A maker of small electrical goods glues plastic housings at rows of benches. Beads laid by hand vary, and the operator waits while each one is drawn. It needs a desktop XYZ dispensing robot with two work tables and two cartridge heads, so that one table is loaded while the other is glued. On some jobs both are glued at once.

The robot stands on an ordinary bench and works two shifts in a clean, dry hall. The setter chooses the slope at which the housings are held. Cartridges are changed by hand many times a shift. The buyer's cell guards the working space. An emergency stop must take power off the motors, and the heads must not sink when power fails.

The maker is a small machine builder with milling, turning, sheet-metal, welding and electronics benches. Outside firms supply castings, extrusions, mouldings, prints, gears, springs, circuit boards and coatings.

| Need | Target or limit |
|---|---|
| Volume | 200 a year |
| Travel across, front to back, vertical | 400, 300, 120 mm |
| Speed, level and vertical | 500 and 200 mm/s |
| Load on each table; on the vertical axis | 10 kg; 5 kg |
| Repeatability | 0.05 mm |
| Housing | 56 x 40 x 20 mm, sloped 0 to 80° |
| Cartridge | 310 ml HDPE, 49.5 mm (50 at most) x 215 mm, wall 1.25 mm; nozzle M15 x 1.5, 15 mm long |
| Footprint; height | 650 x 700 mm; 1,000 mm |
| Width swept by moving parts | 950 mm |
| Mass | 70 kg |
| Mains | 230 V, under 500 W |
| Air | 6 bar, by 8 mm tube |

# The design

## What the motion asks for

I take 0.1 s to reach 500 mm/s, which is 5 m/s². A loaded table with its fixture and saddle is about 13 kg, and so is the head with its slide and 5 kg of load. Each level axis then needs 13 x 5 = 65 N, plus some 10 N of friction. The vertical axis lifts 8.7 kg, or 85 N, and needs 102 N while it reaches 200 mm/s in the same time.

## Choices that shape the machine

| Question | Chosen | Rejected, and why |
|---|---|---|
| What moves front to back? | Each table, under a fixed bridge | A travelling bridge of about 22 kg needs 110 N, and sweeps over the table being loaded |
| Drive for the level axes | Toothed belt, 60 mm a turn: 500 rpm | A screw of 10 mm lead must turn at 3,000 rpm, where a stepper has little torque left |
| Vertical drive | Motor beside the screw | In line, motor (56), nut (36) and stroke (120) take 212 mm before any coupling; the head's body has 196 |
| Where does the air press? | All round the cartridge, in a metal holder | Inside only, 6 bar puts 0.6 x 23.5 / 1.25 = 11 MPa into HDPE, which creeps and swells |

## Fitting the lanes between the posts

The lanes are 312 mm apart. From a lane's middle, at 156, half a fixture takes 85 and the chain bracket 22, which reaches 263. The post's inner face stands at 267 and the post is 23 thick, so the base is 580 wide.

Posts 250 high put the beam's underside 387 above the bench and the head's at 352. An open clamp on a level fixture reaches 296, so it passes 27 under the screws of the head's brake and 37 under a raised needle.

## Bridge and base

The beam is an extruded channel, open to the rear. Its 10 mm web carries the rails, and the X motor hides behind it. Under 125 N at midspan it bends 125 x 558³ / (48 x 69,000 x 4×10⁶), about 0.002 mm. Twist matters more, because the needles hang 181 mm in front of the web and the section is open. That must be worked out before release, then measured.

A steel bar under the deck joins the posts' feet, so beam, posts and bar close a frame. Two more bars locate the lanes on dowels and set them square to X. The machine's feet are bolted to the floor plate, 38 mm inboard of its rail screws. I estimate that it gives half a millimetre there; the frame moves as a whole.

## Three belt axes from one kit

X, Y1 and Y2 share motor, pulley, idler, belt clamp and 15 mm profile rails. The motor's 0.9 N·m on a pitch radius of 9.55 mm gives about 95 N, against 75 needed. The pulley is overhung on the motor shaft, so I limit each belt run to 50 N. The slack run then goes loose at 100 N of thrust, and the motor's 135 N peak can't be used. The two runs together put 100 N on the shaft. Many motors of this size allow only about 75 N there, so the rating must be checked; below 100 N, an outboard bearing is needed.

At 32 microsteps a full step, one microstep is 60 / 6,400 = 0.009 mm. Two screws draw a pad onto the belt's back at the clamp, so that its teeth cannot shift in their grooves.

## Holding the head up

The ball screw is 12 x 10. At 200 mm/s it turns at 1,200 rpm, where 0.4 N·m gives 2π x 0.4 x 0.86 / 0.01 = 216 N against 102. This lead runs backward under load, so a 0.5 N·m power-off brake sits on the screw's lower end, under the head's foot; 85 N needs only 0.14 N·m. On the motor's tail it would hold the slide only through the short belt and its pulleys' set screws, and if one of these failed the slide could drop.

A key tightens the ball nut through holes in the foot, so the brake goes on after that. Its steel friction plate covers the holes.

## Holders and fixtures

Tube, cap and base form the pressure vessel. At the tube's thinnest full wall, 1.21 mm, 6 bar gives 0.6 x 25.25 / 1.21 = 12.5 MPa. A stainless adapter stays in the base with valve and tip, and only the cap and the cartridge are unscrewed.

The holders stand 220 apart. Their arms also screw on at 266, or at 312 to glue both tables at once. Under 312 the idle needle comes down in the other fixture's path, so the controller admits one table at a time.

Each cradle turns on two shoulder screws and is locked by thumb screws in arc slots. Each clamp cylinder has 85 mm² on its rod side: 42 N at 5 bar, or about 35 N after its spring.

## Pieces at 200 machines a year

| Pieces | Material | Process, and what it asks |
|---|---|---|
| Side rails, posts, beam | 6063-T6 | Extruded; constant sections, with only seats, ends, flutes, slots and holes cut |
| Decks, saddles, head plates, tables, fixtures | 6061-T6 | Milled; mostly plain plates, seats open to the cutter |
| Frame bars | S235 | Sawn bright bar, drilled in a jig |
| Holder tubes, caps, bases | 6061-T6, anodised | Turned; reliefs behind the caps' threads |
| Cartridge adapters | stainless 303 | Turned, flats milled |
| Floor plate, rear panel, console, head covers | DC01 | Laser-cut and folded; bend radius of one thickness |
| Lane covers | stainless 430 | Laser-cut and folded; they take the glue drips |
| Beam and post covers | 5052-H32 | Laser-cut; the rear one folded |
| Console cheeks | PA12 | Powder printed; too few for two moulds |
| Clamp fingers | acetal | Milled; soft against the housing |

Rails, screw, motors, brake, drivers, supplies, safety relay, valves, regulators and drag chains are bought.

## Lines and stopping

Cables and tubes for the head climb inside the left post, leave the beam's top and follow the X chain. The X motor's cable climbs the right post. Each lane's clamp tube has its own small chain.

The stop relay takes the mains off the 48 V supply and 24 V off brake and dispensing valves. Stored charge should ramp X and Y down within 0.1 s, or 25 mm from full speed; that is to be tested.

The fan's blades turn about 5 mm behind the slots in the rear panel. The slots are 4 mm wide, for which ISO 13857 asks 2 mm of distance; at 5 mm wide it would ask 10.

## Building and servicing

Bars and side rails come first, then posts, the floor plate with its electrics, beam and head. The open bay is wired from above. Each lane is built on a bench, lowered onto two dowels and screwed down. Rear panel, console and middle deck close the base.

The middle deck lifts out for relay, logic supply and fan. For drivers or board, a lane lifts out with its whole axis. Its table, cover and belt tension screw come off first, and that screw lies behind the rear panel.

## Check against the brief

| Target | Verdict |
|---|---|
| 200 a year | The processes above suit it and need no mould; milling and assembly hours are still to be worked out |
| Travel | Met: 400, 300, 120; each needle covers its own table in plan |
| Speeds and loads | Vertical met by calculation: 102 of 216 N. Level, 75 of 95 N hangs on the motor shaft's rating |
| Repeatability 0.05 mm | To be tested, with beam twist and deck sag |
| Housing and slope | Holding met: nest for 56 x 40, slots from 0 to 80°. Gluing at the steeper slopes is to be tested, since needle and valve can meet the clamp fingers or the housing when the bead runs below them; which needle length clears each slope must be worked out first |
| Cartridge | Met: bore 50.5 for 50 at most, 2 mm free above the rim, nozzle socket M15 x 1.5 |
| Footprint 650 x 700, height 1,000 | Met: 584 x 620 over screws, air fitting and stop button; about 870 high |
| Swept width 950 | Met: 746 at 220 pitch, 844 at the widest |
| Mass 70 kg | Met by estimate: 55 kg; to be weighed |
| Mains under 500 W | Not yet shown: 400 W of output draws about 455 W at 88% efficiency, but 500 W at 80%; the supplies' data sheets must settle it |
| Air, 6 bar | Met: 8 mm inlet; valves rated 8 bar |
| Stop, no sinking | Holding met: the brake holds the ball screw itself, with 0.5 N·m against the 0.14 needed, so without power the slide stays up even if the Z belt or its pulleys' set screws fail. Still to be worked out: how long stored charge feeds the motors, and whether the brake closes before it is spent |
| Two shifts | Life isn't shown; it must be calculated for belts, ball screw, guides and cap threads |

Other weak spots:
- There are no encoders, so lost steps show only at the next homing; how often to home must be settled.
- The needles work from 41 to 161 mm above the tables and can't reach a bare one. The brake's screws pass 151 above the tables, which limits taller work.
- Lane covers leave 13.5 mm under their lips for the saddle, so the cell's guard is needed there.
- The brake is open while the machine runs. If the Z belt breaks or a pulley slips then, the slide can drop until the stop is pressed. That stays open: a sensor on the screw must then close the brake, and isn't in the model yet.

design.py (build123d, millimetres) builds the pieces and their assembly, and ends with product, the parts list, where each made piece names the folder of its shop programs. Its other words: bodies: what moves as one, the first standing still; joins: how the copies of a body hold; joints: a tree, each at 0 in the pose drawn; loops: pins that close a linkage; couples: gears, screws, belts and cables; cables: drawn only; order: each copy with the way it comes from, and how far; show: about six seconds of the product at work; carries: the load of its use; yearly: how many are made in a year; spec: the ratings, loads, sizes and flows of such a product; drives: what moves each axis; tools: tool points with their payload. Part 1 of 4:

FILE: design.py
"""Benchtop XYZ dispensing robot with two tables and two cartridge heads.

x runs along the beam, y from the rear panel toward the operator, z up from the bench.
"""
import math
from contextlib import contextmanager
from types import SimpleNamespace

from build123d import *


# Strokes, and where the axes stand
X_STROKE, Y_STROKE, Z_STROKE = 400, 300, 120
CLAMP_STROKE, CLAMP_RESERVE = 8, 2  # a finger meets the work before its piston bottoms
HEAD_X, SADDLE_Y = 107, 454

# Base; its heights count from its underside
FOOT_H, FOOT_X, FOOT_YS = 35, 235, (85, 480)
BASE_W, BASE_H, FRAME_Y0, FRAME_Y1 = 580, 102, 16, 536
SHEET, DECK_T, SEAM = 1.5, 10, 0.2
EDGE_BREAK = 0.25  # on cut edges that a hand meets; sheet too large to tumble is brushed on both faces before it is folded
DECK_Z, SIDE_X = FOOT_H + BASE_H, BASE_W / 2
SIDE_T, SIDE_FLANGE, SIDE_R = 10, 40, 4
FLUTE_ZS, FLUTE_YS, FLUTE_W, FLUTE_DEPTH = (19, 75), ((26, 105), (210, 526)), 2.5, 1  # the side's two flutes stop at the post
LEDGE_W, LEDGE_H, FLOOR_T = 14, 13, 3
BAR, BAR_L, BAR_YS, BAR_SCREW_X, BAR_DOWEL_X = 20, 559, (26, 201, 424), 259, 268
LANE_X, LANE_DECK_W, MIDDLE_SCREW = 156, 188, 45
LANE_SCREW, LANE_DOWELS = 52, (84, -84)  # the screws lie under the cover; the dowels stand on a diagonal, and so brace the frame square
LANE_COVER_W, LANE_SHEET, LANE_LIP, HATCH_GRIP_Y = 122, 2, 11, 528
FLOOR_SCREW_X, FLOOR_SCREW_YS = 273, (60, 225, 370, 505)
PANEL_GAP, PANEL_SCREW_X, PANEL_SCREW_ZS = 16, 274, (10, 88)
REAR_Y = FRAME_Y0 - PANEL_GAP - SHEET
FAN, FAN_T, FAN_HOLES, FAN_Z = 70, 15, 61.5, 49
GRILLE_RADII, GRILLE_SLOT, GRILLE_WEB = (14, 23, 32), 4, 4  # slots too narrow for a fingertip to reach the fan, ISO 13857
RECESS_X, RECESS_Z, RECESS_W, RECESS_H, RECESS_D, RECESS_LAP = 160, 39, 144, 52, 43, 13
SOCKET_RISE, MAINS_X, IO_X, SERIAL_X = 4, -40, 11, 51
DB15_HOLES, DB9_HOLES = 33.3, 25  # D-sub shells A and E
AIR_X, AIR_Z = 256, 38
CONSOLE_D, CONSOLE_H, CONSOLE_SLOPE, CHEEK_T = 54, 101, 40, 3
CHEEK_W, CHEEK_RIM, CHEEK_SCREW_X, CHEEK_SCREW_ZS, CONSOLE_SCREW_X = 22, 9, 284, (32, 66), 275
STOP_X, BUTTON_XS, SELECTOR_X, USB_X, PENDANT_X, PORT_Z = 70, (-156, -35, 0, 156), -80, -58, -102, 28

# Electrics on the floor plate
SUPPLY_48 = SimpleNamespace(at=(150, 245), l=215, w=115, holes=(150, 50), m=4, ends=9)
SUPPLY_24 = SimpleNamespace(at=(30, 187), l=99, w=82, holes=(74, 62), m=3, ends=5)
DRIVER_XS, DRIVER_Y, DRIVER_HOLES = (-215, -130, -45, 40), 365, 110
RELAY_AT, RELAY_HOLES, UNIT_FLANGE = (30, 266), 100, 3
MAINS_STUD_AT, REAR_STUD_AT, FRONT_STUD_AT, PANEL_STUD_Z, STUD_FLANGE, TAG_T = (195, 95), (60, 70), (20, 445), 48, 1, 0.8  # earth studs
FILTER_AT, FILTER_HOLES, MANIFOLD_AT, MANIFOLD_HOLES, VALVE_PITCH = (240, 165), 32, (238, 310), 96, 19
BOARD_AT, BOARD_L, BOARD_W, BOARD_T, BOARD_RISE = (-125, 170), 180, 110, 1.6, 9
BOARD_HOLES = [(x, y) for x in (-84, 84) for y in (-49, 49)] + [(x, y) for x in (-40, 30) for y in (-36, 36)]
SOCKETS = {"Z drive": (-68, 47), "Y1 drive": (-51, 47), "X drive": (-34, 47), "Y2 drive": (-17, 47), "panel": (8, 47), "pendant": (33, 47),
           "USB": (50, 47), "stop": (66, 47), "relay": (77, 30), "24 V": (79, -28), "serial": (-77, -28), "Z home": (-70, -47), "X home": (-56, -47),
           "Y1 home": (-42, -47), "Y2 home": (-28, -47), "I/O": (-9, -47), "brake": (8, -47), "Y1 clamp": (20, -47), "Y2 clamp": (32, -47),
           "valves": (47, -47), "fan": (64, -47)}
PLUG_PITCH = {"PH": 2, "XH": 2.5, "XA": 2.5, "VH": 3.96}  # JST series; a plug fits only its own
# Sockets of one series and pin count have the same pin-out, so that a swapped lead burns nothing.
SOCKET_SERIES = dict.fromkeys(SOCKETS, "XH") | {"24 V": "VH", "stop": "VH", "brake": "XA", "valves": "XA",
                                                "relay": "PH", "fan": "PH", "pendant": "PH", "serial": "PH", "USB": "PH"}

# Belt axes, alike in X and Y
# An axis has its origin where the motor's shaft meets the face of its plate, x toward the idler, z off the plate.
MOTOR, MOTOR_HOLES, MOTOR_PILOT, MOTOR_FLANGE, MOTOR_L, Z_MOTOR_L, SHAFT, SHAFT_L = 56.4, 47.14, 38.1, 5, 76, 56, 8, 21  # NEMA 23
BELT_PITCH, TEETH, BELT_W, BELT_BACK, BELT_LAND, BELT_TOOTH, BELT_Z, HUB_L = 3, 20, 15, 0.8, 0.38, 1.15, 7, 6  # HTD 3M
PITCH_R = TEETH * BELT_PITCH / (2 * math.pi)
RAIL_15 = SimpleNamespace(w=15, h=10, pitch=40, top=16, gap=4, block=(42, 32), holes=(20, 25), deep=4)
RAIL_12 = SimpleNamespace(w=12, h=8, pitch=25, top=13, gap=3, block=(34.7, 27), holes=(15, 20), deep=3.5)
RAIL_SINK, SEAT_DEPTH, RAIL_GAUGE, BLOCK_PITCH, CHANNEL_W, BRIDGE_W, PULLEY_FLANGE = 4.5, 3, 56, 76, 26, 23.2, 22
SADDLE_L, SADDLE_W, SADDLE_Z, SADDLE_TOP, BRIDGE_Z, COVER_Z = 120, 90, RAIL_15.top - SEAT_DEPTH, 21.5, 17, 22.5
CLAMP_L, CLAMP_T, CLAMP_TOP, CLAMP_FACE, CLAMP_SCREWS, CLAMP_SCREW_Y, FLAG_Z, FLAG_DEPTH = 42, 14, 21, PITCH_R - BELT_LAND, 33, 1, 4, 7
PAD_L, PAD_T, PAD_LOW, PAD_HEEL, PAD_SCREWS, PAD_SCREW_Z = 22, 6, 1, 1.5, 12, 16.5
PAD_GAP, GROOVE_W, GROOVE_DEPTH, GROOVES = 1, 2, 1.2, 13  # the belt's web, 1.18, is squeezed to the gap
SENSOR_AHEAD, SENSOR_SCREW, IDLER_AHEAD, OVERTRAVEL = 32, 6.5, 55, 2
BUFFER_D, BUFFER_H, BUFFER_PITCH, BUFFER_Z = 10, 10, 34, 17
STOP_AHEAD = SADDLE_L / 2 + OVERTRAVEL + BUFFER_H
END_BLOCK = SimpleNamespace(w=90, t=10, at=5, screws=76)
STOP_BLOCK = SimpleNamespace(w=74, t=12, at=7, screws=62)
COVER_SCREWS = 46
IDLER_BLOCK_L, IDLER_BLOCK_W, IDLER_BLOCK_T, IDLER_NOSE, IDLER_SCREWS, TAKE_UP = 32, 46, 10, 22, 34, 5
Y_MOTOR_Y, X_MOTOR_X = 498, 255
Y_AXIS = SimpleNamespace(near=Y_MOTOR_Y - SADDLE_Y, stroke=Y_STROKE, at=Y_MOTOR_Y - SADDLE_Y, rail=435, cover=LANE_SHEET)
X_AXIS = SimpleNamespace(near=X_MOTOR_X - X_STROKE / 2, stroke=X_STROKE, at=X_MOTOR_X - HEAD_X, rail=540, cover=SHEET)
for _axis in (X_AXIS, Y_AXIS):
    _axis.middle, _axis.home = _axis.near + _axis.stroke / 2, _axis.near + _axis.stroke
    _axis.idler = _axis.home + IDLER_AHEAD

# Tables and fixtures
EAR_IN, EAR_OUT, EAR_LOW, EAR_TOP, EAR_END, EAR_SCREW_XS, LIP_GROOVE = 63, 72, 4.5, 26.5, 18, (-50, -2), 7
TABLE_Y, TABLE_W, TABLE_D, TABLE_T, TABLE_GRID = 498, 150, 104, 8, 40
FIXTURE_T, FIXTURE_H, FIXTURE_DROP, FIXTURE_SCREW_YS, HOSE_HOLE, SPARE_HOLE = 10, 104, 3, (-28, 32), (-36, 36), (-44, 72)
PIVOT_Y, PIVOT_Z, TILT, STEEPEST, LOCK_R = -20, 85.5, 30, 80, 56  # the cradle is set from level to its steepest
CRADLE_REAR, CRADLE_FRONT, CRADLE_T = -22, 66, 12
CYLINDER_X, CYLINDER_Y, CYLINDER_D, CYLINDER_L, NOSE_L, ROD_THREAD = 36, 18, 17, 58, 17, 18
WORK_L, WORK_W, WORK_H, NEST_DEPTH, NEST_FLARE, NEST_ANGLE = 56, 40, 20, 5, 1.5, 60
WORK_TOP = CRADLE_T / 2 - NEST_DEPTH + WORK_H
FINGER_L, FINGER_W, FINGER_T = 27, 16, 12
TEE_Y, TEE_L, TEE_W, TEE_H, TEE_SCREWS, TEE_PORT_Y, TEE_SCREW_Y = 42, 44, 24, 20, 30, -4, 7

# Posts and beam; the beam's origin is the middle of its web's face
POST_T, POST_W, POST_H, POST_Y, POST_R = 23, 95, 250, 157.5, 3.5
POST_COVER_W, POST_COVER_SCREWS, POST_COVER_ZS = 66, 54, (42, 206)
DUCT_W, DUCT_D = 45, 14
POST_TOP_X, POST_SCREWS, POST_DOWELS, DOWEL_FLOAT = 279, 76, 57, 2
POST_FOOT_X, POST_FOOT_YS, POST_FOOT_DOWEL_X = 274, (-41, -28, 28, 41), 283
BEAM_H, BEAM_REAR, BEAM_FRONT, END_COVER_T, WEB_Y = 100, -118, 28, 3, 182
BEAM_L, BEAM_Z = BASE_W - 2 * END_COVER_T, DECK_Z + POST_H + BEAM_H / 2
FLANGE_REAR, FLANGE_T, FLANGE_LIP, COVER_LAP, FRONT_COVER_W = -94, 8, 4, 12, 67
BEAM_COVER_XS = (-278, -93, 93, 278)
END_SCREWS = [(-76, 46), (-24, 46), (-5, 36), (-76, -46), (-5, -38)]
VENT_X, VENT_Z, VENT_L, VENT_W, VENT_PITCH, VENTS = 259, 7, 45, 3.5, 7, 9
X_EAR_L, X_EAR_W, X_EAR_TOP, X_EAR_SCREWS, X_EAR_DOWELS = 48, 10, 30, (34, 80), 14

# Head; its origin is the middle of its rear lower edge
HEAD_Z, HEAD_W, HEAD_D, HEAD_H, HEAD_SHEET = 352, 96, 105, 238, 1
HEAD_Y = WEB_Y + X_EAR_TOP
HEAD_VENT_Y, HEAD_VENT_Z, HEAD_VENT_L, HEAD_VENT_W, HEAD_VENT_PITCH = 48, 172, 29, 3, (38, 8)
HEAD_COVER_SCREW_YS, HEAD_FRONT_SCREWS, HEAD_COVER_Z = (24, 88), 30, 139
PLATE, BODY_H, BACK_W, BACK_SCREWS, BACK_DOWELS = 8, 196, 92, 76, 58
TOP_Z = PLATE + BODY_H
Z_MOTOR_Y, Z_SCREW_Y, Z_BELT_Z, Z_BELT_W, Z_TAKE_UP, LEAD = 37, 82, 224, 9, 1, 10
Z_GAUGE, Z_RAIL_Y, Z_RAIL_L, Z_BLOCK_PITCH, SLIDE_Z = 66, 84, 195, 36, 166
RAIL_BAR_W, RAIL_BAR_D, RAIL_BAR_LIP = 22, 16, 1.5
RAIL_BAR_SCREWS, RAIL_BAR_DOWELS = ((-6, 3), (6, -3)), ((-7.5, -4.5), (7.5, 4.5))  # on the diagonals of each end
BOSS_W, BOSS_D, BOSS_H, RETAINER_SCREWS, RETAINER_T = 38, 27, 8, 31, 3
THRUST_PAIR, THRUST_PROUD = 14, 0.3  # the outer rings stand proud, so that the retainer clamps them
NUT_Z, NUT_D, NUT_FLOAT, NUT_PCD, NUT_FLANGE, HOUSING_W, HOUSING_D, HOUSING_H = 144, 24, 0.5, 32, 8, 36, 30, 28
HOUSING_SCREWS, HOUSING_SCREW_ZS, Z_FLAG, Z_SENSOR_Z, Z_BUFFER_Y = 27, (15, 24), (-15, -6), 183, 100.5
Z_BUFFER_D, Z_BUFFER_H, Z_BUFFER_PITCH = 8, 6, 12  # they stop the saddle before its guide blocks meet foot or top
Z_SADDLE_W, Z_SADDLE_H, Z_SADDLE_T, Z_EAR_H, Z_EAR_SCREW_ZS = 94, 62, 7, 12, (-24, 0, 24)
Z_EAR_W, Z_SLOT_W = 3, 4  # the head's slots are too narrow for a fingertip, ISO 13857
Z_SADDLE_Y = Z_RAIL_Y + RAIL_12.top
WAY_W, WAY_ZS = 17, (84, 180)  # cable way in the head's back
SLIDE_W, SLIDE_LEDGE, SLIDE_SINK = 174, 2, 3.5
SLIDE_Y = Z_SADDLE_Y + Z_EAR_H
STEADY_L, STEADY, STEADY_Z, STEADY_SCREW_XS = 314, 10, 227, (-70, -23, 23, 70)
ARM_Z, ARM_T, ARM_D, ARM_R, ARM_EAR, ARM_SLIT, ARM_PINCH = 154, 10, 12, 34, 46, 3, 41
ARM_SCREW_XS, ARM_TRIM = (12, 35, 58, 81), 6  # the holders are set 220, 266 or 312 apart, the last to glue on both tables at once; slots trim the pitch
BRACKET_X, BRACKET_W, BRACKET_T, BRACKET_SCREWS, BRACKET_SCREW_Z = 20, 40, 3, 20, 194

# Cartridge holders; heights count from the tube's lower end
# Tube, cap and base are the pressure vessel: the air lies all round the cartridge, which seals nothing and does not swell.
CARTRIDGE_D, CARTRIDGE_BORE, CARTRIDGE_L = 49.5, 47, 215  # 310 ml HDPE Euro cartridge, 50 across at most
NOZZLE_D, NOZZLE_PITCH, NOZZLE_L = 15, 1.5, 15  # its nozzle, M15 x 1.5
CARTRIDGE_Z, CARTRIDGE_GRIP, CARTRIDGE_ROOM = 17, 7, 2  # its rim stands out of the tube for the fingers, and clear of the cap
HOLDER_X, HOLDER_Z, TUBE_D, TUBE_BORE, TUBE_PITCH, TUBE_THREAD = 110, 93, 55, 50.5, 1.5, 19  # the slimmest tube that takes the cartridge under its thread
TUBE_L, COLLAR_BORE = CARTRIDGE_Z + CARTRIDGE_L - CARTRIDGE_GRIP, TUBE_D + 0.1
PILOT_D, PILOT_L, PILOT_PLAY, PILOT_LEAD, MOUTH_EDGE = 53, 6.5, 0.08, 0.3, 0.4  # each end of the tube centres its cap, and bottoms in it
O_RING, O_RING_AT, O_RING_GROOVE = (52.5, 1.5), 3.5, 2  # it seals round the pilot, squeezed 17%
HOLDER_Y = SLIDE_Y + PLATE + ARM_R
CAP_D, CAP_DEPTH, CAP_THREAD, CAP_EDGE, CAP_FLOOR, HOLDER_FLOOR = 60, 17, 8, 1.5, 7, 10
RELIEF, RELIEF_D = 3, TUBE_D + 0.4
CAP_HOLLOW = CARTRIDGE_GRIP + CARTRIDGE_ROOM
CAP_TOP = TUBE_L + CAP_HOLLOW + CAP_FLOOR
G18, G18_PITCH, SEAL_T = 9.73, 0.907, 1  # pipe thread G1/8 and its sealing ring, DIN 7603
PORT_D, PORT_PITCH, PORT_NECK, PORT_SEAL_T = 22, 1.5, 19.7, 1.5  # the adapter's thread in the holder's base, M22 x 1.5
ADAPTER_D, ADAPTER_BODY, ADAPTER_SOCKET, ADAPTER_DEPTH, ADAPTER_STUD, ADAPTER_FLATS, GLUE_BORE = 28, 12.5, 20, 13, 8, 24, 4
ADAPTER_Z = -HOLDER_FLOOR - PORT_SEAL_T - ADAPTER_BODY
ADAPTER_L = CARTRIDGE_Z - NOZZLE_L + ADAPTER_DEPTH - ADAPTER_Z
VALVE_D, VALVE_L, TIP_L = 27, 54, 33
NIPPLE_L, REGULATOR_H, REGULATOR_W, KNOB_REACH, COUPLER_L = 10, 40, 32, 63, 54
HOSE_TIE_W, ARCH_Z, SHOULDERS = 3.6, 863, ((60, 854, 26), (78, 842, 40), (96, 821, 58))  # hose arch: x, z and slope where its left side is tied
LOOP_Z, LOOP_R, LOOP_TURN, LOOP_TUBE = 188, 18, 25, 4  # a pilot tube's loop lies on its holder, turned so far outward from the rear
STRAND_R, HOLDER_TIE_T, HOLDER_TIE_HEAD = TUBE_D / 2 + 1.5 * LOOP_TUBE, 1.2, 4.5  # a tie holds its two strands, one on the other

# Drag chains: pitch, outer height and width, wall, links to a half turn, links in the lower and the upper run, end brackets, what they carry
X_CHAIN = SimpleNamespace(pitch=28, h=20, w=50, t=2.4, turn=5, lower=16, upper=3, tail=62, screw_at=20, screws=(-12, 12), bundle=(34, 6))
Y_CHAIN = SimpleNamespace(pitch=15, h=11, w=16, t=1.3, turn=4, lower=28, upper=2, tail=18, screw_at=12, screws=(0,), bundle=(4, 4))
X_CHAIN_AT, Y_CHAIN_AT, CHAIN_PAD, CHAIN_PLAY = (-217, 126), (255, 136), 0.6, 0.15
TIE_TONGUE_L, TIE_TONGUE_T = 6, 1.5

# Metric screws: pitch, clearance hole, counterbore, key
PITCH = {3: 0.5, 4: 0.7, 5: 0.8, 6: 1, 8: 1.25}
CLEAR = {3: 3.4, 4: 4.5, 5: 5.5, 6: 6.6, 8: 9}
SINK = {3: 6, 4: 8, 5: 10}
KEY = {3: 2.5, 4: 3, 5: 4, 6: 5, 8: 6}
LEAD_IN, HEAD_SINK, END_SINK, DOWEL_DEPTH = 0.5, 4.2, 5.5, 7

UP, DOWN, RIGHT, LEFT, FRONT, REAR = (0, 0, 1), (0, 0, -1), (1, 0, 0), (-1, 0, 0), (0, 1, 0), (0, -1, 0)
LOW, CUT, BOTH = (Align.CENTER, Align.CENTER, Align.MIN), Mode.SUBTRACT, (-1, 1)


# ---------------------------------------------------------------- features

def facing(point, way):
    return Plane(point, z_dir=way).location


def pair(spacing, middle=0):
    return middle - spacing / 2, middle + spacing / 2


def four(dx, dy, z, at=(0, 0)):
    return [(x, y, z) for x in pair(dx, at[0]) for y in pair(dy, at[1])]


def slab(xs, ys, zs, mode=Mode.ADD):
    with Locations((sum(xs) / 2, sum(ys) / 2, sum(zs) / 2)):
        Box(abs(xs[1] - xs[0]), abs(ys[1] - ys[0]), abs(zs[1] - zs[0]), mode=mode)


def pad(xs, ys, zs, radius, mode=Mode.ADD, plane=Plane.XY):
    """A rounded rectangle on a plane, extruded from one height to another."""
    with BuildSketch(plane.offset(zs[0])) as outline:
        with Locations((sum(xs) / 2, sum(ys) / 2)):
            RectangleRounded(abs(xs[1] - xs[0]), abs(ys[1] - ys[0]), radius)
    extrude(outline.sketch, zs[1] - zs[0], mode=mode)


def boss(points, way, d, length, mode=Mode.ADD):
    with Locations(*[facing(p, way) for p in points]):
        Cylinder(d / 2, length, align=LOW, mode=mode)


def disc(d, z0, z1, mode=Mode.ADD):
    boss([(0, 0, z0)], UP, d, z1 - z0, mode)


def hexagon(flats, z0, z1, mode=Mode.ADD):
    with BuildSketch(Plane.XY.offset(z0)) as outline:
        RegularPolygon(flats / 2, 6, major_radius=False)
    extrude(outline.sketch, z1 - z0, mode=mode)


def turned(*profile, mode=Mode.ADD):
    """Revolves (diameter, z) points about z."""
    with BuildSketch(Plane.XZ) as half:
        Polygon(*[(d / 2, z) for d, z in profile], align=None)
    revolve(half.sketch, Axis.Z, mode=mode)


def drill(points, way, d, depth):
    boss(points, way, d, depth, CUT)


def tap(points, way, m, depth, blind=False):
    drill(points, way, m, depth)
    if blind:
        drill(points, way, round(m - PITCH[m], 1), depth + 3 * PITCH[m])


def ream(points, way, d, depth):
    drill(points, way, d, depth)
    drill(points, way, round(d - 0.2, 1), depth + 1)


def lead_in(points, way, d, size=LEAD_IN):
    with Locations(*[facing(p, way) for p in points]):
        Cone(d / 2 + size, d / 2, size, align=LOW, mode=CUT)


def dowel_seat(points, way, d, depth):
    """The hole that slips over a dowel."""
    ream(points, way, d + 0.02, depth)
    lead_in(points, way, d + 0.02)


def counterbore(points, way, m, depth, sink):
    drill(points, way, CLEAR[m], depth)
    drill(points, way, SINK[m], sink)


def countersink(points, way, m, depth):
    drill(points, way, CLEAR[m], depth)
    lead_in(points, way, CLEAR[m], (2.24 * m - CLEAR[m]) / 2)  # ISO 10642


def fold(plane, line, t, span):
    """Sheet that follows a line on a plane, lies to its left, and is bent at an inner radius of one thickness."""
    line = [Vector(p) for p in line]
    lefts = [Vector(a.Y - b.Y, b.X - a.X).normalized() for a, b in zip(line, line[1:])]
    far = [p + (m + n) * (t / (1 + m.dot(n))) for p, m, n in zip(line, lefts[:1] + lefts, lefts + lefts[-1:])]
    with BuildSketch(plane.offset(span[0])) as section:
        Polygon(*line, *far[::-1], align=None)
        for k in range(1, len(line) - 1):
            outer, inner = (line[k], far[k]) if lefts[k - 1].cross(lefts[k]).Z > 0 else (far[k], line[k])
            fillet(section.vertices().sort_by_distance(inner)[0], t)
            fillet(section.vertices().sort_by_distance(outer)[0], 2 * t)
    extrude(section.sketch, span[1] - span[0])


def break_cut_edges(sheet, t, size, in_seam=lambda p: False):
    """Chamfers the outline and the cut-outs of a sheet on both faces; size 0 leaves it as the laser cuts it."""
    def across(edge):
        return abs(edge.length - t) < 0.001

    if not size:
        return
    cuts = sheet.faces().filter_by(lambda f: 2 * f.area < t * f.outer_wire().length and len(f.edges().filter_by(across)) > 1)  # round holes are drawn square
    seams = cuts.filter_by(lambda f: in_seam(f.center()))
    chamfer([e for f in cuts if f not in seams for e in f.edges() if not across(e)], size)
    for face in seams:  # where two flanges meet at a box corner, each is chamfered up to the root of its bend
        with BuildPart(mode=Mode.PRIVATE) as rim:
            square = extrude(face, -t)
            chamfer([e for e in rim.faces().sort_by(Axis(face.center(), face.normal_at()))[-1].edges() if not across(e)], size)
        add(square - rim.part, mode=CUT)


def mirrored(half):
    """A section that is symmetric about its upright axis, from its right half."""
    return [*half, *[(-x, y) for x, y in reversed(half)]]


def d_sub_cutout(x, z, holes, ys):
    pad(pair(holes - 5.5, x), pair(11, z), (-ys[1], -ys[0]), 2, CUT, Plane.XZ)
    drill([(s, ys[0], z) for s in pair(holes, x)], FRONT, 3.2, ys[1] - ys[0])


# ---------------------------------------------------------------- base

def side_rail_section():
    """Origin at the outer lower corner."""
    with BuildSketch() as section:
        Polygon((0, 0), (0, BASE_H), (-SIDE_FLANGE, BASE_H), (-SIDE_FLANGE, BASE_H - DECK_T), (-SIDE_T, BASE_H - DECK_T), (-SIDE_T, FLOOR_T + LEDGE_H),
                (-SIDE_T - LEDGE_W, FLOOR_T + LEDGE_H), (-SIDE_T - LEDGE_W, FLOOR_T), (-SIDE_T, FLOOR_T), (-SIDE_T, 0), align=None)
        fillet(section.vertices().sort_by_distance((0, BASE_H))[0], SIDE_R)
    return section.sketch


CORNER_VALVE_X, CORNER_VALVE_Y, CORNER_VALVE_SCREWS = 272, 49, 20
CORNER_PORT_HOLE, COIL_LEAD_Y = 13, 100


def make_right_side_rail():
    with BuildPart() as rail:
        extrude(Plane.XZ.offset(-FRAME_Y1) * side_rail_section(), FRAME_Y1 - FRAME_Y0)
        chamfer(rail.edges().filter_by(Axis.Z).group_by(Axis.X)[-1], EDGE_BREAK)  # the sawn ends, up the side and over the top
        with BuildSketch(Plane.YZ):
            for start, end in FLUTE_YS:
                with Locations(*[((start + end) / 2, z) for z in FLUTE_ZS]):
                    SlotCenterToCenter(end - start, FLUTE_W)
        extrude(amount=-FLUTE_DEPTH, mode=CUT)
        pad((-POST_T, -SIDE_T - 1), pair(DUCT_W, POST_Y), (BASE_H - DECK_T, BASE_H), POST_R, CUT)  # cable way into the post
        drill([(POST_FOOT_X - SIDE_X, POST_Y + y, BASE_H) for y in POST_FOOT_YS], DOWN, CLEAR[6], DECK_T)
        drill([(POST_FOOT_X - SIDE_X, POST_Y + y, FLOOR_T) for y in POST_FOOT_YS], UP, 11, LEDGE_H)  # the post's screws and their driver pass here
        dowel_seat([(POST_FOOT_DOWEL_X - SIDE_X, y, BASE_H) for y in pair(POST_DOWELS, POST_Y)], DOWN, 4, 6)
        drill([(BAR_DOWEL_X - SIDE_X, y, BASE_H) for y in BAR_YS[::2]], DOWN, 4.02, DECK_T)
        countersink([(BAR_SCREW_X - SIDE_X, y, BASE_H) for y in BAR_YS], DOWN, 5, DECK_T)
        drill([(CORNER_VALVE_X - SIDE_X, CORNER_VALVE_Y, BASE_H)], DOWN, CORNER_PORT_HOLE, DECK_T)
        drill([(CORNER_VALVE_X - SIDE_X, COIL_LEAD_Y, BASE_H)], DOWN, 5.5, DECK_T)
        tap([(CORNER_VALVE_X - SIDE_X, y, BASE_H) for y in pair(CORNER_VALVE_SCREWS, CORNER_VALVE_Y)], DOWN, 3, DECK_T)
        tap([(Y_CHAIN_AT[0] - SIDE_X, Y_CHAIN_AT[1] - Y_CHAIN.screw_at, BASE_H)], DOWN, 3, DECK_T)
        tap([(FLOOR_SCREW_X - SIDE_X, y, FLOOR_T) for y in FLOOR_SCREW_YS], UP, 4, LEDGE_H)
        tap([(PANEL_SCREW_X - SIDE_X, FRAME_Y0, PANEL_SCREW_ZS[0])], FRONT, 4, 8, blind=True)
        tap([(CHEEK_SCREW_X - SIDE_X, FRAME_Y1, z) for z in CHEEK_SCREW_ZS], REAR, 4, 9, blind=True)
    return rail.part


def make_left_side_rail():
    with BuildPart() as rail:
        add(make_right_side_rail())
        mirror(about=Plane.YZ, mode=Mode.REPLACE)
    return rail.part


DECK_SCREW_XS = [s * x for s in BOTH for x in pair(2 * LANE_SCREW, LANE_X)]
HATCH_SCREWS = [(x, y) for x in pair(2 * MIDDLE_SCREW) for y in BAR_YS[::2]]


def frame_bar():
    slab(pair(BAR_L), pair(BAR), (-BAR, 0))
    tap([(x, 0, 0) for x in DECK_SCREW_XS], DOWN, 4, 8, blind=True)
    tap([(x, 0, 0) for x in pair(2 * BAR_SCREW_X)], DOWN, 5, 12, blind=True)


def datum_bar(lane_dowel):
    """Side rails and lanes are dowelled to it."""
    frame_bar()
    tap([(x, 0, 0) for x in pair(2 * MIDDLE_SCREW)], DOWN, 4, 8, blind=True)
    drill([(x, 0, 0) for x in (*pair(2 * BAR_DOWEL_X), *pair(2 * LANE_X, lane_dowel))], DOWN, 3.98, DOWEL_DEPTH)


def make_cross_bar():
    with BuildPart() as bar:
        datum_bar(LANE_DOWELS[1])
    return bar.part


def make_gantry_bar():
    """A screw of each post passes through it, so that beam, posts and bar close a frame."""
    with BuildPart() as bar:
        frame_bar()
        drill([(x, POST_Y + POST_FOOT_YS[-1] - BAR_YS[1], 0) for x in pair(2 * POST_FOOT_X)], DOWN, CLEAR[6], BAR)
    return bar.part


def make_rear_cross_bar():
    with BuildPart() as bar:
        datum_bar(LANE_DOWELS[0])
        tap([(x, -BAR / 2, PANEL_SCREW_ZS[1] - BASE_H + DECK_T) for x in (-PANEL_SCREW_X, 0, PANEL_SCREW_X)], FRONT, 4, 8, blind=True)
        drill([(x, -BAR / 2, -IDLER_BLOCK_T / 2) for x in pair(2 * LANE_X)], FRONT, CLEAR[4], BAR)  # belt tension screws
        tap([(REAR_STUD_AT[0], 0, -BAR)], UP, 4, 8, blind=True)  # earths the frame
    return bar.part


def rail_holes(size, length):
    count = int((length - 12) // size.pitch) + 1
    return [(k - (count - 1) / 2) * size.pitch for k in range(count)]


def axis_blocks(axis):
    """Each block that ends a belt axis: its sizes, where its inner face lies, and the way from there to its back."""
    far = (STOP_BLOCK, axis.home + STOP_AHEAD, 1)
    if axis is X_AXIS:
        return [(STOP_BLOCK, axis.near - STOP_AHEAD, -1), far]
    return [(END_BLOCK, axis.near - STOP_AHEAD, -1), far, (END_BLOCK, Y_MOTOR_Y - FRAME_Y0 - END_BLOCK.t, 1)]


def cover_screws(axis):
    ends = axis_blocks(axis)
    return [(x + way * size.at, y, COVER_Z + axis.cover) for size, x, way in (ends[0], ends[-1]) for y in pair(COVER_SCREWS)]


def axis_seats(axis):
    """All that is cut from a lane deck or from the beam's web for a belt axis."""
    with BuildPart() as seats:
        for y in pair(RAIL_GAUGE):
            pad(pair(axis.rail + 7, axis.middle), pair(RAIL_15.w + 0.1, y), (-SEAT_DEPTH, 0), 3.5)
            boss([(axis.middle + x, y, 0) for x in rail_holes(RAIL_15, axis.rail)], DOWN, 3, DECK_T)
        pad((0, axis.idler + 15), pair(CHANNEL_W), (-SEAT_DEPTH, 0), 6)
        disc(MOTOR_PILOT + 0.1, -DECK_T, 0)
        boss(four(MOTOR_HOLES, MOTOR_HOLES, 0), DOWN, 4, DECK_T)
        with BuildSketch():
            with Locations((axis.idler - 1, 0)):
                SlotCenterToCenter(TAKE_UP, 10.3)  # guides the idler pin's collar
        extrude(amount=-DECK_T)
        boss([(axis.idler, y, 0) for y in pair(IDLER_SCREWS)], DOWN, 4, DECK_T)
        boss([(axis.home + SENSOR_AHEAD, 0, 0)], DOWN, 5.5, DECK_T)  # the sensor's lead
        boss([(axis.home + SENSOR_AHEAD + SENSOR_SCREW, 0, 0)], DOWN, 3, DECK_T)
        boss([(x + way * size.at, y, 0) for size, x, way in axis_blocks(axis) for y in pair(size.screws)], DOWN, 4, DECK_T)
    return seats.part


LANE_ENDS = (Y_MOTOR_Y - FRAME_Y1, Y_MOTOR_Y - FRAME_Y0)
LANE_SCREWS = [(Y_MOTOR_Y - y, u) for y in BAR_YS for u in pair(2 * LANE_SCREW)]


def make_lane_deck():
    """It lifts out with its whole axis, which opens the bay below, and its dowels put it back in line."""
    with BuildPart() as deck:
        slab(LANE_ENDS, pair(LANE_DECK_W - 2 * SEAM), (-DECK_T, 0))
        add(axis_seats(Y_AXIS), mode=CUT)
        lead_in([(0, 0, -DECK_T)], UP, MOTOR_PILOT + 0.1)
        counterbore([(x, u, 0) for x, u in LANE_SCREWS], DOWN, 4, DECK_T, HEAD_SINK)
        dowel_seat([(Y_MOTOR_Y - y, u, -DECK_T) for y, u in zip(BAR_YS[::2], LANE_DOWELS)], UP, 4, 6)
    return deck.part


def make_middle_deck():
    """It lifts out, and is the hatch to the stop relay, the logic supply and the fan."""
    with BuildPart() as deck:
        slab(pair(2 * LANE_X - LANE_DECK_W - 2 * SEAM), (FRAME_Y0, FRAME_Y1), (-DECK_T, 0))
        countersink([(x, y, 0) for x, y in HATCH_SCREWS], DOWN, 4, DECK_T)
        tap([(0, HATCH_GRIP_Y, 0)], DOWN, 4, DECK_T)  # its screw, turned half out, is the grip
    return deck.part


def supply_screws(supply, z):
    return four(supply.holes[1], supply.holes[0], z, supply.at)


DRIVER_SCREWS = [(x, y) for x in DRIVER_XS for y in pair(DRIVER_HOLES, DRIVER_Y)]
UNIT_SCREWS = [*[(x, RELAY_AT[1]) for x in pair(RELAY_HOLES, RELAY_AT[0])], *[(x, FILTER_AT[1]) for x in pair(FILTER_HOLES, FILTER_AT[0])],
               *[(MANIFOLD_AT[0] + 10, y) for y in pair(MANIFOLD_HOLES, MANIFOLD_AT[1])]]
BOARD_SCREWS = [(BOARD_AT[0] + x, BOARD_AT[1] + y) for x, y in BOARD_HOLES]
FLOOR_SCREWS = [(x, y, 0) for x in pair(2 * FLOOR_SCREW_X) for y in FLOOR_SCREW_YS]
FEET = [(x, y, 0) for x in pair(2 * FOOT_X) for y in FOOT_YS]
FLOOR_TAB, FLOOR_VENT_Y = 20, 490


def make_floor_plate(edge_break=EDGE_BREAK):
    with BuildPart() as floor:
        pad(pair(BAR_L), (FRAME_Y0, FRAME_Y1), (0, FLOOR_T), 2)
        pad(pair(FLOOR_TAB + 8), (0, FRAME_Y0 + 10), (0, FLOOR_T), 1.5, CUT)
        fold(Plane.YZ, [(FRAME_Y0, FLOOR_TAB), (FRAME_Y0, 0), (FRAME_Y0 + 12, 0)], FLOOR_T, pair(FLOOR_TAB))  # carries the rear panel
        tap([(0, FRAME_Y0, PANEL_SCREW_ZS[0])], FRONT, 4, FLOOR_T)
        with BuildSketch():  # air inlet
            with Locations((0, FLOOR_VENT_Y)), GridLocations(12, 0, 17, 1):
                SlotOverall(50, 4, rotation=90)
        extrude(amount=FLOOR_T, mode=CUT)
        drill(FEET, UP, CLEAR[8], FLOOR_T)
        drill([*FLOOR_SCREWS, *supply_screws(SUPPLY_48, 0)], UP, CLEAR[4], FLOOR_T)
        drill(supply_screws(SUPPLY_24, 0), UP, CLEAR[3], FLOOR_T)
        tap([(x, y, 0) for x, y in DRIVER_SCREWS + UNIT_SCREWS], UP, 3, FLOOR_T)
        drill([(x, y, 0) for x, y in BOARD_SCREWS], UP, 4.2, FLOOR_T)  # self-clinching standoffs
        break_cut_edges(floor, FLOOR_T, edge_break)
    return floor.part


PANEL_SCREWS = [(x, z) for x in (-PANEL_SCREW_X, 0, PANEL_SCREW_X) for z in PANEL_SCREW_ZS]
FAN_SCREWS = [(x, z) for x in pair(FAN_HOLES) for z in pair(FAN_HOLES, FAN_Z)]


def make_rear_panel(edge_break=EDGE_BREAK):
    deep, corner = PANEL_GAP + SHEET - 0.5, 2 * SHEET
    with BuildPart() as panel:
        fold(Plane.YZ, [(deep, BASE_H), (0, BASE_H), (0, 0), (deep, 0)], SHEET, pair(BASE_W - 2 * corner))
        fold(Plane.XY, [(-SIDE_X, deep), (-SIDE_X, 0), (SIDE_X, 0), (SIDE_X, deep)], SHEET, (corner, BASE_H - corner))
        with BuildSketch(Plane.XZ):
            for ring, r in enumerate(GRILLE_RADII):
                web = math.degrees((GRILLE_WEB + GRILLE_SLOT) / r)
                for k in range(4):
                    start = 90 * k + 45 * (ring + 1) + web / 2
                    SlotArc(Edge.make_circle(r, Plane((0, FAN_Z)), start, start + 90 - web), GRILLE_SLOT)
            with Locations((RECESS_X, RECESS_Z)):
                RectangleRounded(RECESS_W, RECESS_H, 1)
        extrude(amount=SHEET, both=True, mode=CUT)
        drill([(x, 0, z) for x, z in PANEL_SCREWS], FRONT, CLEAR[4], SHEET)
        drill([(x, 0, z) for x, z in FAN_SCREWS], FRONT, CLEAR[5], SHEET)
        drill([(AIR_X, 0, AIR_Z)], FRONT, 14.3, SHEET)
        break_cut_edges(panel, SHEET, edge_break, lambda p: max(SIDE_X - abs(p.X), min(p.Z, BASE_H - p.Z)) < corner + SEAM)
    return panel.part


def make_recess():
    """Origin at the middle of its mouth."""
    half, back, corner = RECESS_W / 2 + SHEET, RECESS_D + SHEET, SHEET
    with BuildPart() as recess:
        fold(Plane.XY, [(-RECESS_W / 2 - RECESS_LAP, SHEET), (-half, SHEET), (-half, back), (half, back), (half, SHEET), (RECESS_W / 2 + RECESS_LAP, SHEET)][::-1],
             SHEET, pair(RECESS_H - 2 * corner))
        fold(Plane.YZ, [(0, -RECESS_H / 2 - SHEET), (back, -RECESS_H / 2 - SHEET), (back, RECESS_H / 2 + SHEET), (0, RECESS_H / 2 + SHEET)], SHEET, pair(RECESS_W - 2 * corner))
        pad(pair(47.5, MAINS_X), pair(27.5, SOCKET_RISE), (-back, -RECESS_D), 1, CUT, Plane.XZ)  # IEC 60320 C14 with switch and fuse
        d_sub_cutout(IO_X, SOCKET_RISE, DB15_HOLES, (RECESS_D, back))
        d_sub_cutout(SERIAL_X, SOCKET_RISE, DB9_HOLES, (RECESS_D, back))
    return recess.part


CONSOLE_LINE = [(0, 0), (CONSOLE_D, 0), (CONSOLE_D, CONSOLE_H - CONSOLE_SLOPE), (CONSOLE_D - CONSOLE_SLOPE, CONSOLE_H), (0, CONSOLE_H)]
SLOPE_AT, SLOPE_IN = (CONSOLE_D - CONSOLE_SLOPE / 2, CONSOLE_H - CONSOLE_SLOPE / 2), (0, -1, -1)
CONSOLE_SCREWS = [(SLOPE_AT, SLOPE_IN), ((CONSOLE_D, PORT_Z), REAR), ((CONSOLE_D / 2, 0), UP)]


def make_console(edge_break=EDGE_BREAK):
    with BuildPart() as console:
        fold(Plane.YZ, CONSOLE_LINE, SHEET, pair(BASE_W - 2 * CHEEK_T - 1))
        drill([(STOP_X, *SLOPE_AT)], SLOPE_IN, 22.3, SHEET)
        drill([(x, *SLOPE_AT) for x in (*BUTTON_XS, SELECTOR_X)], SLOPE_IN, 19.2, SHEET)
        drill([(USB_X, CONSOLE_D, PORT_Z)], REAR, 19.2, SHEET)
        d_sub_cutout(PENDANT_X, PORT_Z, DB9_HOLES, (CONSOLE_D - SHEET, CONSOLE_D))
        for at, way in CONSOLE_SCREWS:
            drill([(x, *at) for x in pair(2 * CONSOLE_SCREW_X)], way, CLEAR[3], SHEET)
        break_cut_edges(console, SHEET, edge_break)
    return console.part


def make_right_cheek():
    with BuildPart() as cheek:
        with BuildSketch(Plane.YZ) as side:
            Polygon(*CONSOLE_LINE, align=None)
            fillet(side.vertices().filter_by(lambda v: v.X > 0), 2 * SHEET)
        extrude(amount=-CHEEK_W)
        with BuildPart(mode=CUT):  # the console's sheet lies in this rebate
            fold(Plane.YZ, CONSOLE_LINE, SHEET, (-CHEEK_W, -CHEEK_T))
        with BuildSketch(Plane.YZ.offset(-CHEEK_T)):
            Polygon(*CONSOLE_LINE, align=None)
            offset(amount=-CHEEK_RIM, kind=Kind.INTERSECTION)
        extrude(amount=-CHEEK_W, mode=CUT)
        drill([(CHEEK_SCREW_X - SIDE_X, 0, z) for z in CHEEK_SCREW_ZS], FRONT, CLEAR[4], CHEEK_RIM)
        drill([(CHEEK_SCREW_X - SIDE_X, CHEEK_RIM, z) for z in CHEEK_SCREW_ZS], FRONT, SINK[4], CONSOLE_D)
        for at, way in CONSOLE_SCREWS:
            drill([(CONSOLE_SCREW_X - SIDE_X, *at)], way, 2.3, CHEEK_RIM + 1)
    return cheek.part


def make_left_cheek():
    with BuildPart() as cheek:
        add(make_right_cheek())
        mirror(about=Plane.YZ, mode=Mode.REPLACE)
    return cheek.part


def make_motion_board():
    with BuildPart() as board:
        slab(pair(BOARD_L), pair(BOARD_W), (0, BOARD_T))
        drill([(x, y, 0) for x, y in BOARD_HOLES], UP, 3.2, BOARD_T)
    return board.part


# ---------------------------------------------------------------- belt axes

def make_lane_cover(edge_break=EDGE_BREAK):
    half, top = LANE_COVER_W / 2, COVER_Z + LANE_SHEET
    with BuildPart() as cover:
        fold(Plane.YZ, [(half, top - LANE_LIP), (half, top), (-half, top), (-half, top - LANE_LIP)], LANE_SHEET, LANE_ENDS)
        drill(cover_screws(Y_AXIS), DOWN, CLEAR[3], LANE_SHEET)
        break_cut_edges(cover, LANE_SHEET, edge_break)
    return cover.part


def cover_block(size):
    with BuildPart() as block:
        slab((0, size.t), pair(size.w), (0, COVER_Z))
        counterbore([(size.at, y, COVER_Z) for y in pair(size.screws)], DOWN, 4, COVER_Z, END_SINK)
        tap([(size.at, y, COVER_Z) for y in pair(COVER_SCREWS)], DOWN, 3, 7, blind=True)
        tap([(0, y, BUFFER_Z) for y in pair(BUFFER_PITCH)], RIGHT, 3, 6, blind=True)
    return block.part


def make_end_block():
    return cover_block(END_BLOCK)


def make_stop_block():
    return cover_block(STOP_BLOCK)


BLOCK_PLACES = [(x, y) for x in pair(BLOCK_PITCH) for y in pair(RAIL_GAUGE)]
BLOCK_SCREWS = [p[:2] for at in BLOCK_PLACES for p in four(*RAIL_15.holes, 0, at)]
BLOCK_SINK = 4


def saddle_holes():
    counterbore([(x, y, SADDLE_TOP) for x, y in BLOCK_SCREWS], DOWN, 3, SADDLE_TOP - SADDLE_Z, BLOCK_SINK)
    countersink([(x, CLAMP_SCREW_Y, SADDLE_TOP) for x in pair(CLAMP_SCREWS)], DOWN, 3, SADDLE_TOP - SADDLE_Z)
    pad(pair(PAD_L + 1), (CLAMP_FACE - CLAMP_T - 3, CLAMP_FACE + 2 * PAD_T), (SADDLE_Z, SADDLE_TOP), 3.5, CUT)  # the belt clamp's lug and its pad stand in this window


def make_y_saddle():
    """It dips under the lips of the lane cover, and its ears rise outside them."""
    groove, under_lip = EAR_IN - LIP_GROOVE, COVER_Z + LANE_SHEET - LANE_LIP - 1
    with BuildPart() as saddle:
        with BuildSketch(Plane.YZ):
            Polygon(*mirrored([(BRIDGE_W / 2, BRIDGE_Z), (BRIDGE_W / 2, SADDLE_Z), (SADDLE_W / 2 + 3, SADDLE_Z), (SADDLE_W / 2 + 3, EAR_LOW), (EAR_OUT, EAR_LOW),
                               (EAR_OUT, EAR_TOP), (EAR_IN, EAR_TOP), (EAR_IN, under_lip), (groove, under_lip), (groove, SADDLE_TOP)]), align=None)
        extrude(amount=SADDLE_L / 2, both=True)
        for side in BOTH:
            pad((EAR_END, SADDLE_L), (side * SADDLE_W / 2, side * SADDLE_W), (0, EAR_TOP), 8, CUT)
        saddle_holes()
        tap([(x, y, EAR_TOP) for x in EAR_SCREW_XS for y in pair(EAR_IN + EAR_OUT)], DOWN, 4, 10, blind=True)
    return saddle.part


def make_x_saddle():
    with BuildPart() as saddle:
        slab(pair(SADDLE_L), pair(SADDLE_W), (SADDLE_Z, SADDLE_TOP))
        slab(pair(SADDLE_L), pair(BRIDGE_W), (SADDLE_Z, BRIDGE_Z), CUT)
        for y in pair(X_EAR_SCREWS[1]):
            slab(pair(X_EAR_L), pair(X_EAR_W, y), (SADDLE_TOP, X_EAR_TOP))
        saddle_holes()
        tap(four(*X_EAR_SCREWS, X_EAR_TOP), DOWN, 5, 11, blind=True)
        ream([(x, -X_EAR_SCREWS[1] / 2, X_EAR_TOP) for x in pair(X_EAR_DOWELS)], DOWN, 3.98, 7)
    return saddle.part


def make_belt_clamp():
    """The belt's teeth are wedged into its round grooves; the lug above the belt takes the pad's screws."""
    ys = (CLAMP_FACE - CLAMP_T, CLAMP_FACE)
    with BuildPart() as clamp:
        slab(pair(CLAMP_L), ys, (0, BRIDGE_Z))
        slab(pair(PAD_L), ys, (0, CLAMP_TOP))
        with BuildSketch():
            with Locations((0, CLAMP_FACE)), GridLocations(BELT_PITCH, 0, GROOVES, 1):
                SlotOverall(2 * GROOVE_DEPTH, GROOVE_W, rotation=90)
        extrude(amount=CLAMP_TOP, mode=CUT)
        tap([(x, CLAMP_FACE, PAD_SCREW_Z) for x in pair(PAD_SCREWS)], REAR, 3, 8, blind=True)
        tap([(x, CLAMP_SCREW_Y, BRIDGE_Z) for x in pair(CLAMP_SCREWS)], DOWN, 3, 7, blind=True)
        drill([(CLAMP_L / 2, 0, FLAG_Z)], LEFT, 2.98, FLAG_DEPTH)
    return clamp.part


def make_belt_pad():
    """A toe clamp: its heel rests on the lug, and two screws just above the belt draw its toe onto the belt's back."""
    with BuildPart() as block:
        slab(pair(PAD_L), (PAD_GAP, PAD_GAP + PAD_T), (PAD_LOW, CLAMP_TOP))
        slab(pair(PAD_L), (0, PAD_GAP), (CLAMP_TOP - PAD_HEEL, CLAMP_TOP))
        drill([(x, 0, PAD_SCREW_Z) for x in pair(PAD_SCREWS)], FRONT, CLEAR[3], PAD_GAP + PAD_T)
    return block.part


def make_idler_block():
    with BuildPart() as block:
        pad((IDLER_NOSE - IDLER_BLOCK_L, IDLER_NOSE), pair(IDLER_BLOCK_W), (-IDLER_BLOCK_T, 0), 2)
        drill([(0, 0, 0)], DOWN, 7, IDLER_BLOCK_T)
        lead_in([(0, 0, 0)], DOWN, 7)
        with BuildSketch():
            with Locations((1, 0)), GridLocations(0, IDLER_SCREWS, 1, 2):
                SlotCenterToCenter(TAKE_UP, CLEAR[4])
        extrude(amount=-IDLER_BLOCK_T, mode=CUT)
        tap([(IDLER_NOSE, 0, -IDLER_BLOCK_T / 2)], LEFT, 4, 12, blind=True)
    return block.part


PIN_SHANK, PIN_COLLAR, PIN_SHOULDER, PIN_JOURNAL = (7.04, 9), (10, 6), (6.8, DECK_T + BELT_Z - 5), (4.99, DECK_T + BELT_Z + 4.8)  # diameter, end
PIN_THREAD = 7


def make_idler_pin():
    with BuildPart() as pin:
        disc(PIN_SHANK[0], -PIN_SHANK[1], 0)
        for d, end in (PIN_COLLAR, PIN_SHOULDER, PIN_JOURNAL):
            disc(d, 0, end)
        chamfer(pin.edges().group_by(Axis.Z)[0] + pin.edges().group_by(Axis.Z)[-1], 0.3)
        tap([(0, 0, PIN_JOURNAL[1])], DOWN, 3, PIN_THREAD, blind=True)
    return pin.part


# ---------------------------------------------------------------- tables and fixtures

TABLE_SCREWS = [(x, SADDLE_Y - s - TABLE_Y) for s in EAR_SCREW_XS for x in pair(EAR_IN + EAR_OUT)]


def make_table():
    with BuildPart() as table:
        slab(pair(TABLE_W), pair(TABLE_D), (0, TABLE_T))
        with Locations((0, 0, TABLE_T)), GridLocations(TABLE_GRID, TABLE_GRID, 4, 3):
            Hole(4 / 2)  # M4 grid
        counterbore([(x, y, TABLE_T) for x, y in TABLE_SCREWS], DOWN, 4, TABLE_T, HEAD_SINK)
        for side in BOTH:
            tap([(side * TABLE_W / 2, y, TABLE_T / 2) for y in FIXTURE_SCREW_YS], (-side, 0, 0), 4, 8, blind=True)
    return table.part


def chain_pins(chain):
    """Each pin of a drag chain as it lies, from the fixed end: along, up, and the slope of the link that starts there."""
    slopes = [0] * chain.lower + [180 * k / chain.turn for k in range(1, chain.turn)] + [180] * (chain.upper + 1)
    pins, x, z = [], 0, 0
    for slope in slopes:
        pins.append((x, z, slope))
        x, z = x + chain.pitch * math.cos(math.radians(slope)), z + chain.pitch * math.sin(math.radians(slope))
    return pins


Y_BRACKET_Y = Y_CHAIN_AT[1] + chain_pins(Y_CHAIN)[-1][0] - Y_CHAIN.screw_at - TABLE_Y

Y_BRACKET_Z = chain_pins(Y_CHAIN)[-1][1] - EAR_TOP
Y_BRACKET_W, Y_BRACKET_L, Y_BRACKET_H, Y_BRACKET_SCREWS, Y_BRACKET_SCREW_Z = 20, 22, 17, 10, 12


def make_fixture_side():
    with BuildPart() as side:
        with BuildSketch(Plane.YZ):
            with Locations((0, (FIXTURE_H - FIXTURE_DROP) / 2)):
                RectangleRounded(TABLE_D, FIXTURE_H + FIXTURE_DROP, 2)
            SlotArc(Edge.make_circle(LOCK_R, Plane((PIVOT_Y, PIVOT_Z)), -STEEPEST, 0), 5.2, mode=CUT)
        extrude(amount=FIXTURE_T / 2, both=True)
        face = FIXTURE_T / 2
        drill([(face, PIVOT_Y, PIVOT_Z)], LEFT, 6.03, FIXTURE_T)
        drill([(face, *HOSE_HOLE)], LEFT, 9, FIXTURE_T)
        drill([(face, *SPARE_HOLE)], LEFT, CLEAR[4], FIXTURE_T)
        drill([(face, y, TABLE_T / 2) for y in FIXTURE_SCREW_YS], LEFT, CLEAR[4], FIXTURE_T)
        tap([(face, y, Y_BRACKET_Z + Y_BRACKET_SCREW_Z) for y in pair(Y_BRACKET_SCREWS, Y_BRACKET_Y)], LEFT, 3, FIXTURE_T)
    return side.part


def make_cradle():
    """Origin on its pivot."""
    top = CRADLE_T / 2
    with BuildPart() as cradle:
        slab(pair(TABLE_W), (CRADLE_REAR, CRADLE_FRONT), pair(CRADLE_T))
        pad(pair(WORK_L + 0.2), pair(WORK_W + 0.2, CYLINDER_Y), (top - NEST_DEPTH, top), 5.5, CUT)  # nest
        face = cradle.faces().sort_by(Axis.Z)[-1]
        chamfer(face.inner_wires()[0].edges(), NEST_FLARE, NEST_FLARE / math.tan(math.radians(NEST_ANGLE / 2)), reference=face)  # leads the work in
        drill([(x, CYLINDER_Y, top) for x in pair(2 * CYLINDER_X)], DOWN, 10.2, CRADLE_T)  # the cylinders' noses
        tap([(x, TEE_Y + TEE_SCREW_Y, -top) for x in pair(TEE_SCREWS)], UP, 3, 6, blind=True)
        for side in BOTH:
            tap([(side * TABLE_W / 2, y, 0) for y in (0, LOCK_R)], (-side, 0, 0), 5, 11, blind=True)
    return cradle.part


def make_clamp_finger():
    with BuildPart() as finger:
        pad((FINGER_W / 2 - FINGER_L, FINGER_W / 2), pair(FINGER_W), (0, FINGER_T), 5)
        slab((-FINGER_L, -FINGER_W / 2), pair(FINGER_W), (FINGER_T - 5, FINGER_T), CUT)  # low nose, clear of the tip
        drill([(0, 0, 0)], UP, 4.2, FINGER_T)
    return finger.part


def make_clamp_manifold():
    with BuildPart() as block:
        slab(pair(TEE_L), pair(TEE_W), (-TEE_H, 0))
        drill([(-TEE_L / 2, TEE_PORT_Y, -TEE_H / 2)], RIGHT, 4.2, TEE_L)
        drill([(0, TEE_PORT_Y, -TEE_H)], UP, 4.2, TEE_H / 2)
        tap([(0, TEE_PORT_Y, -TEE_H)], UP, 5, 6)
        for side in BOTH:
            tap([(side * TEE_L / 2, TEE_PORT_Y, -TEE_H / 2)], (-side, 0, 0), 5, 6)
        drill([(x, TEE_SCREW_Y, 0) for x in pair(TEE_SCREWS)], DOWN, CLEAR[3], TEE_H)
    return block.part


def make_table_chain_bracket():
    with BuildPart() as bracket:
        fold(Plane.XZ, [(0, Y_BRACKET_H), (0, -BRACKET_T), (Y_BRACKET_L, -BRACKET_T)], BRACKET_T, pair(Y_BRACKET_W))
        drill([(0, y, Y_BRACKET_SCREW_Z) for y in pair(Y_BRACKET_SCREWS)], RIGHT, CLEAR[3], BRACKET_T)
        tap([(Y_CHAIN_AT[0] - LANE_X - TABLE_W / 2 - FIXTURE_T, 0, 0)], DOWN, 3, BRACKET_T)
    return bracket.part


# ---------------------------------------------------------------- bridge

def post_section():
    """Origin at the middle of the outer face; the cable duct opens inward."""
    with BuildSketch() as section:
        RectangleRounded(POST_T, POST_W, POST_R, align=(Align.MAX, Align.CENTER))
        with Locations((-POST_T, 0)):
            RectangleRounded(2 * DUCT_D, DUCT_W, 2, mode=CUT)
            Rectangle(2 * SHEET, POST_COVER_W + 1, mode=CUT)
    return section.sketch


def make_post():
    with BuildPart() as post:
        extrude(post_section(), POST_H)  # both ends are milled parallel
        tap([(POST_FOOT_X - SIDE_X, y, 0) for y in POST_FOOT_YS], UP, 6, 17, blind=True)
        drill([(POST_FOOT_DOWEL_X - SIDE_X, y, 0) for y in pair(POST_DOWELS)], UP, 3.98, DOWEL_DEPTH)
        tap([(SHEET - POST_T, y, z) for y in pair(POST_COVER_SCREWS) for z in POST_COVER_ZS], RIGHT, 3, 7, blind=True)
        tap([(POST_TOP_X - SIDE_X, y, POST_H) for y in pair(POST_SCREWS)], DOWN, 8, 18, blind=True)
        drill([(POST_TOP_X - SIDE_X, POST_DOWELS / 2, POST_H)], DOWN, 3.98, DOWEL_DEPTH)
    return post.part


def make_post_cover(edge_break=EDGE_BREAK):
    with BuildPart() as cover:
        slab((0, SHEET), pair(POST_COVER_W), (0.5, POST_H - 0.5))
        drill([(0, y, z) for y in pair(POST_COVER_SCREWS) for z in POST_COVER_ZS], RIGHT, CLEAR[3], SHEET)
        break_cut_edges(cover, SHEET, edge_break)
    return cover.part


def beam_section():
    top, lap = BEAM_H / 2, FLANGE_REAR + COVER_LAP
    half = [(0, top - FLANGE_LIP), (BEAM_FRONT, top - FLANGE_LIP), (BEAM_FRONT, top), (lap, top), (lap, top - SHEET), (FLANGE_REAR, top - SHEET),
            (FLANGE_REAR, top - FLANGE_T), (-DECK_T, top - FLANGE_T)]
    with BuildSketch() as section:
        Polygon(*half, *[(y, -z) for y, z in reversed(half)], align=None)
    return section.sketch


X_ON_BEAM = Plane((X_MOTOR_X, 0, 0), x_dir=LEFT, z_dir=FRONT).location
BEAM_POST_YS = pair(POST_SCREWS, POST_Y - WEB_Y)
BEAM_COVER_Y = FLANGE_REAR + COVER_LAP / 2
DUCT_SLOT, CHAIN_SLOT = ((265, 282), (-46, -13)), ((-276, -253), (-73, -37))  # cable ways


def make_beam():
    top = BEAM_H / 2
    with BuildPart() as beam:
        extrude(Plane.YZ * beam_section(), BEAM_L / 2, both=True)
        add(X_ON_BEAM * axis_seats(X_AXIS), mode=CUT)
        for side in BOTH:
            drill([(side * POST_TOP_X, y, -top) for y in BEAM_POST_YS], UP, CLEAR[8], FLANGE_T)
            drill([(side * POST_TOP_X, y, top) for y in BEAM_POST_YS], DOWN, 9, FLANGE_T)  # lets a driver reach the post screws
            pad([side * x for x in DUCT_SLOT[0]], DUCT_SLOT[1], (-top, FLANGE_T - top), 5.5, CUT)
            tap([(side * BEAM_L / 2, y, z) for y, z in END_SCREWS], (-side, 0, 0), 3, 6, blind=True)
            tap([(x, BEAM_COVER_Y, side * (top - SHEET)) for x in BEAM_COVER_XS], (0, 0, -side), 3, FLANGE_T - SHEET)
        left, right = pair(POST_DOWELS, POST_Y - WEB_Y)
        drill([(-POST_TOP_X, left, -top)], UP, 4.02, FLANGE_T)
        lead_in([(-POST_TOP_X, left, -top)], UP, 4.02)
        with BuildSketch(Plane.XY.offset(-top)):  # the right post's dowel squares the beam, and is free along it
            with Locations((POST_TOP_X, right)):
                SlotCenterToCenter(DOWEL_FLOAT, 4.04)
        extrude(amount=FLANGE_LIP, mode=CUT)
        pad((-POST_TOP_X - 5, CHAIN_SLOT[0][1]), CHAIN_SLOT[1], (top - FLANGE_T, top), 5.5, CUT)
        tap([(X_CHAIN_AT[0] - X_CHAIN.screw_at, X_CHAIN_AT[1] - WEB_Y + y, top) for y in X_CHAIN.screws], DOWN, 3, FLANGE_T)
    return beam.part


def make_beam_rear_cover(edge_break=EDGE_BREAK):
    top, edge = BEAM_H / 2, FLANGE_REAR + COVER_LAP - 0.5
    with BuildPart() as cover:
        fold(Plane.YZ, [(edge, top), (BEAM_REAR, top), (BEAM_REAR, -top), (edge, -top)], SHEET, pair(BEAM_L - 2 * SEAM))
        with BuildSketch(Plane.XZ.offset(-BEAM_REAR)):
            with Locations((VENT_X, VENT_Z)), GridLocations(0, VENT_PITCH, 1, VENTS):
                SlotOverall(VENT_L, VENT_W)
        extrude(amount=-SHEET, mode=CUT)
        drill([(x, BEAM_COVER_Y, top) for x in BEAM_COVER_XS], DOWN, CLEAR[3], BEAM_H)
        break_cut_edges(cover, SHEET, edge_break)
    return cover.part


def make_beam_front_cover(edge_break=EDGE_BREAK):
    with BuildPart() as cover:
        slab(pair(BEAM_L - 1, X_MOTOR_X), pair(FRONT_COVER_W), (COVER_Z, COVER_Z + SHEET))
        drill(cover_screws(X_AXIS), DOWN, CLEAR[3], SHEET)
        break_cut_edges(cover, SHEET, edge_break)
    return cover.part
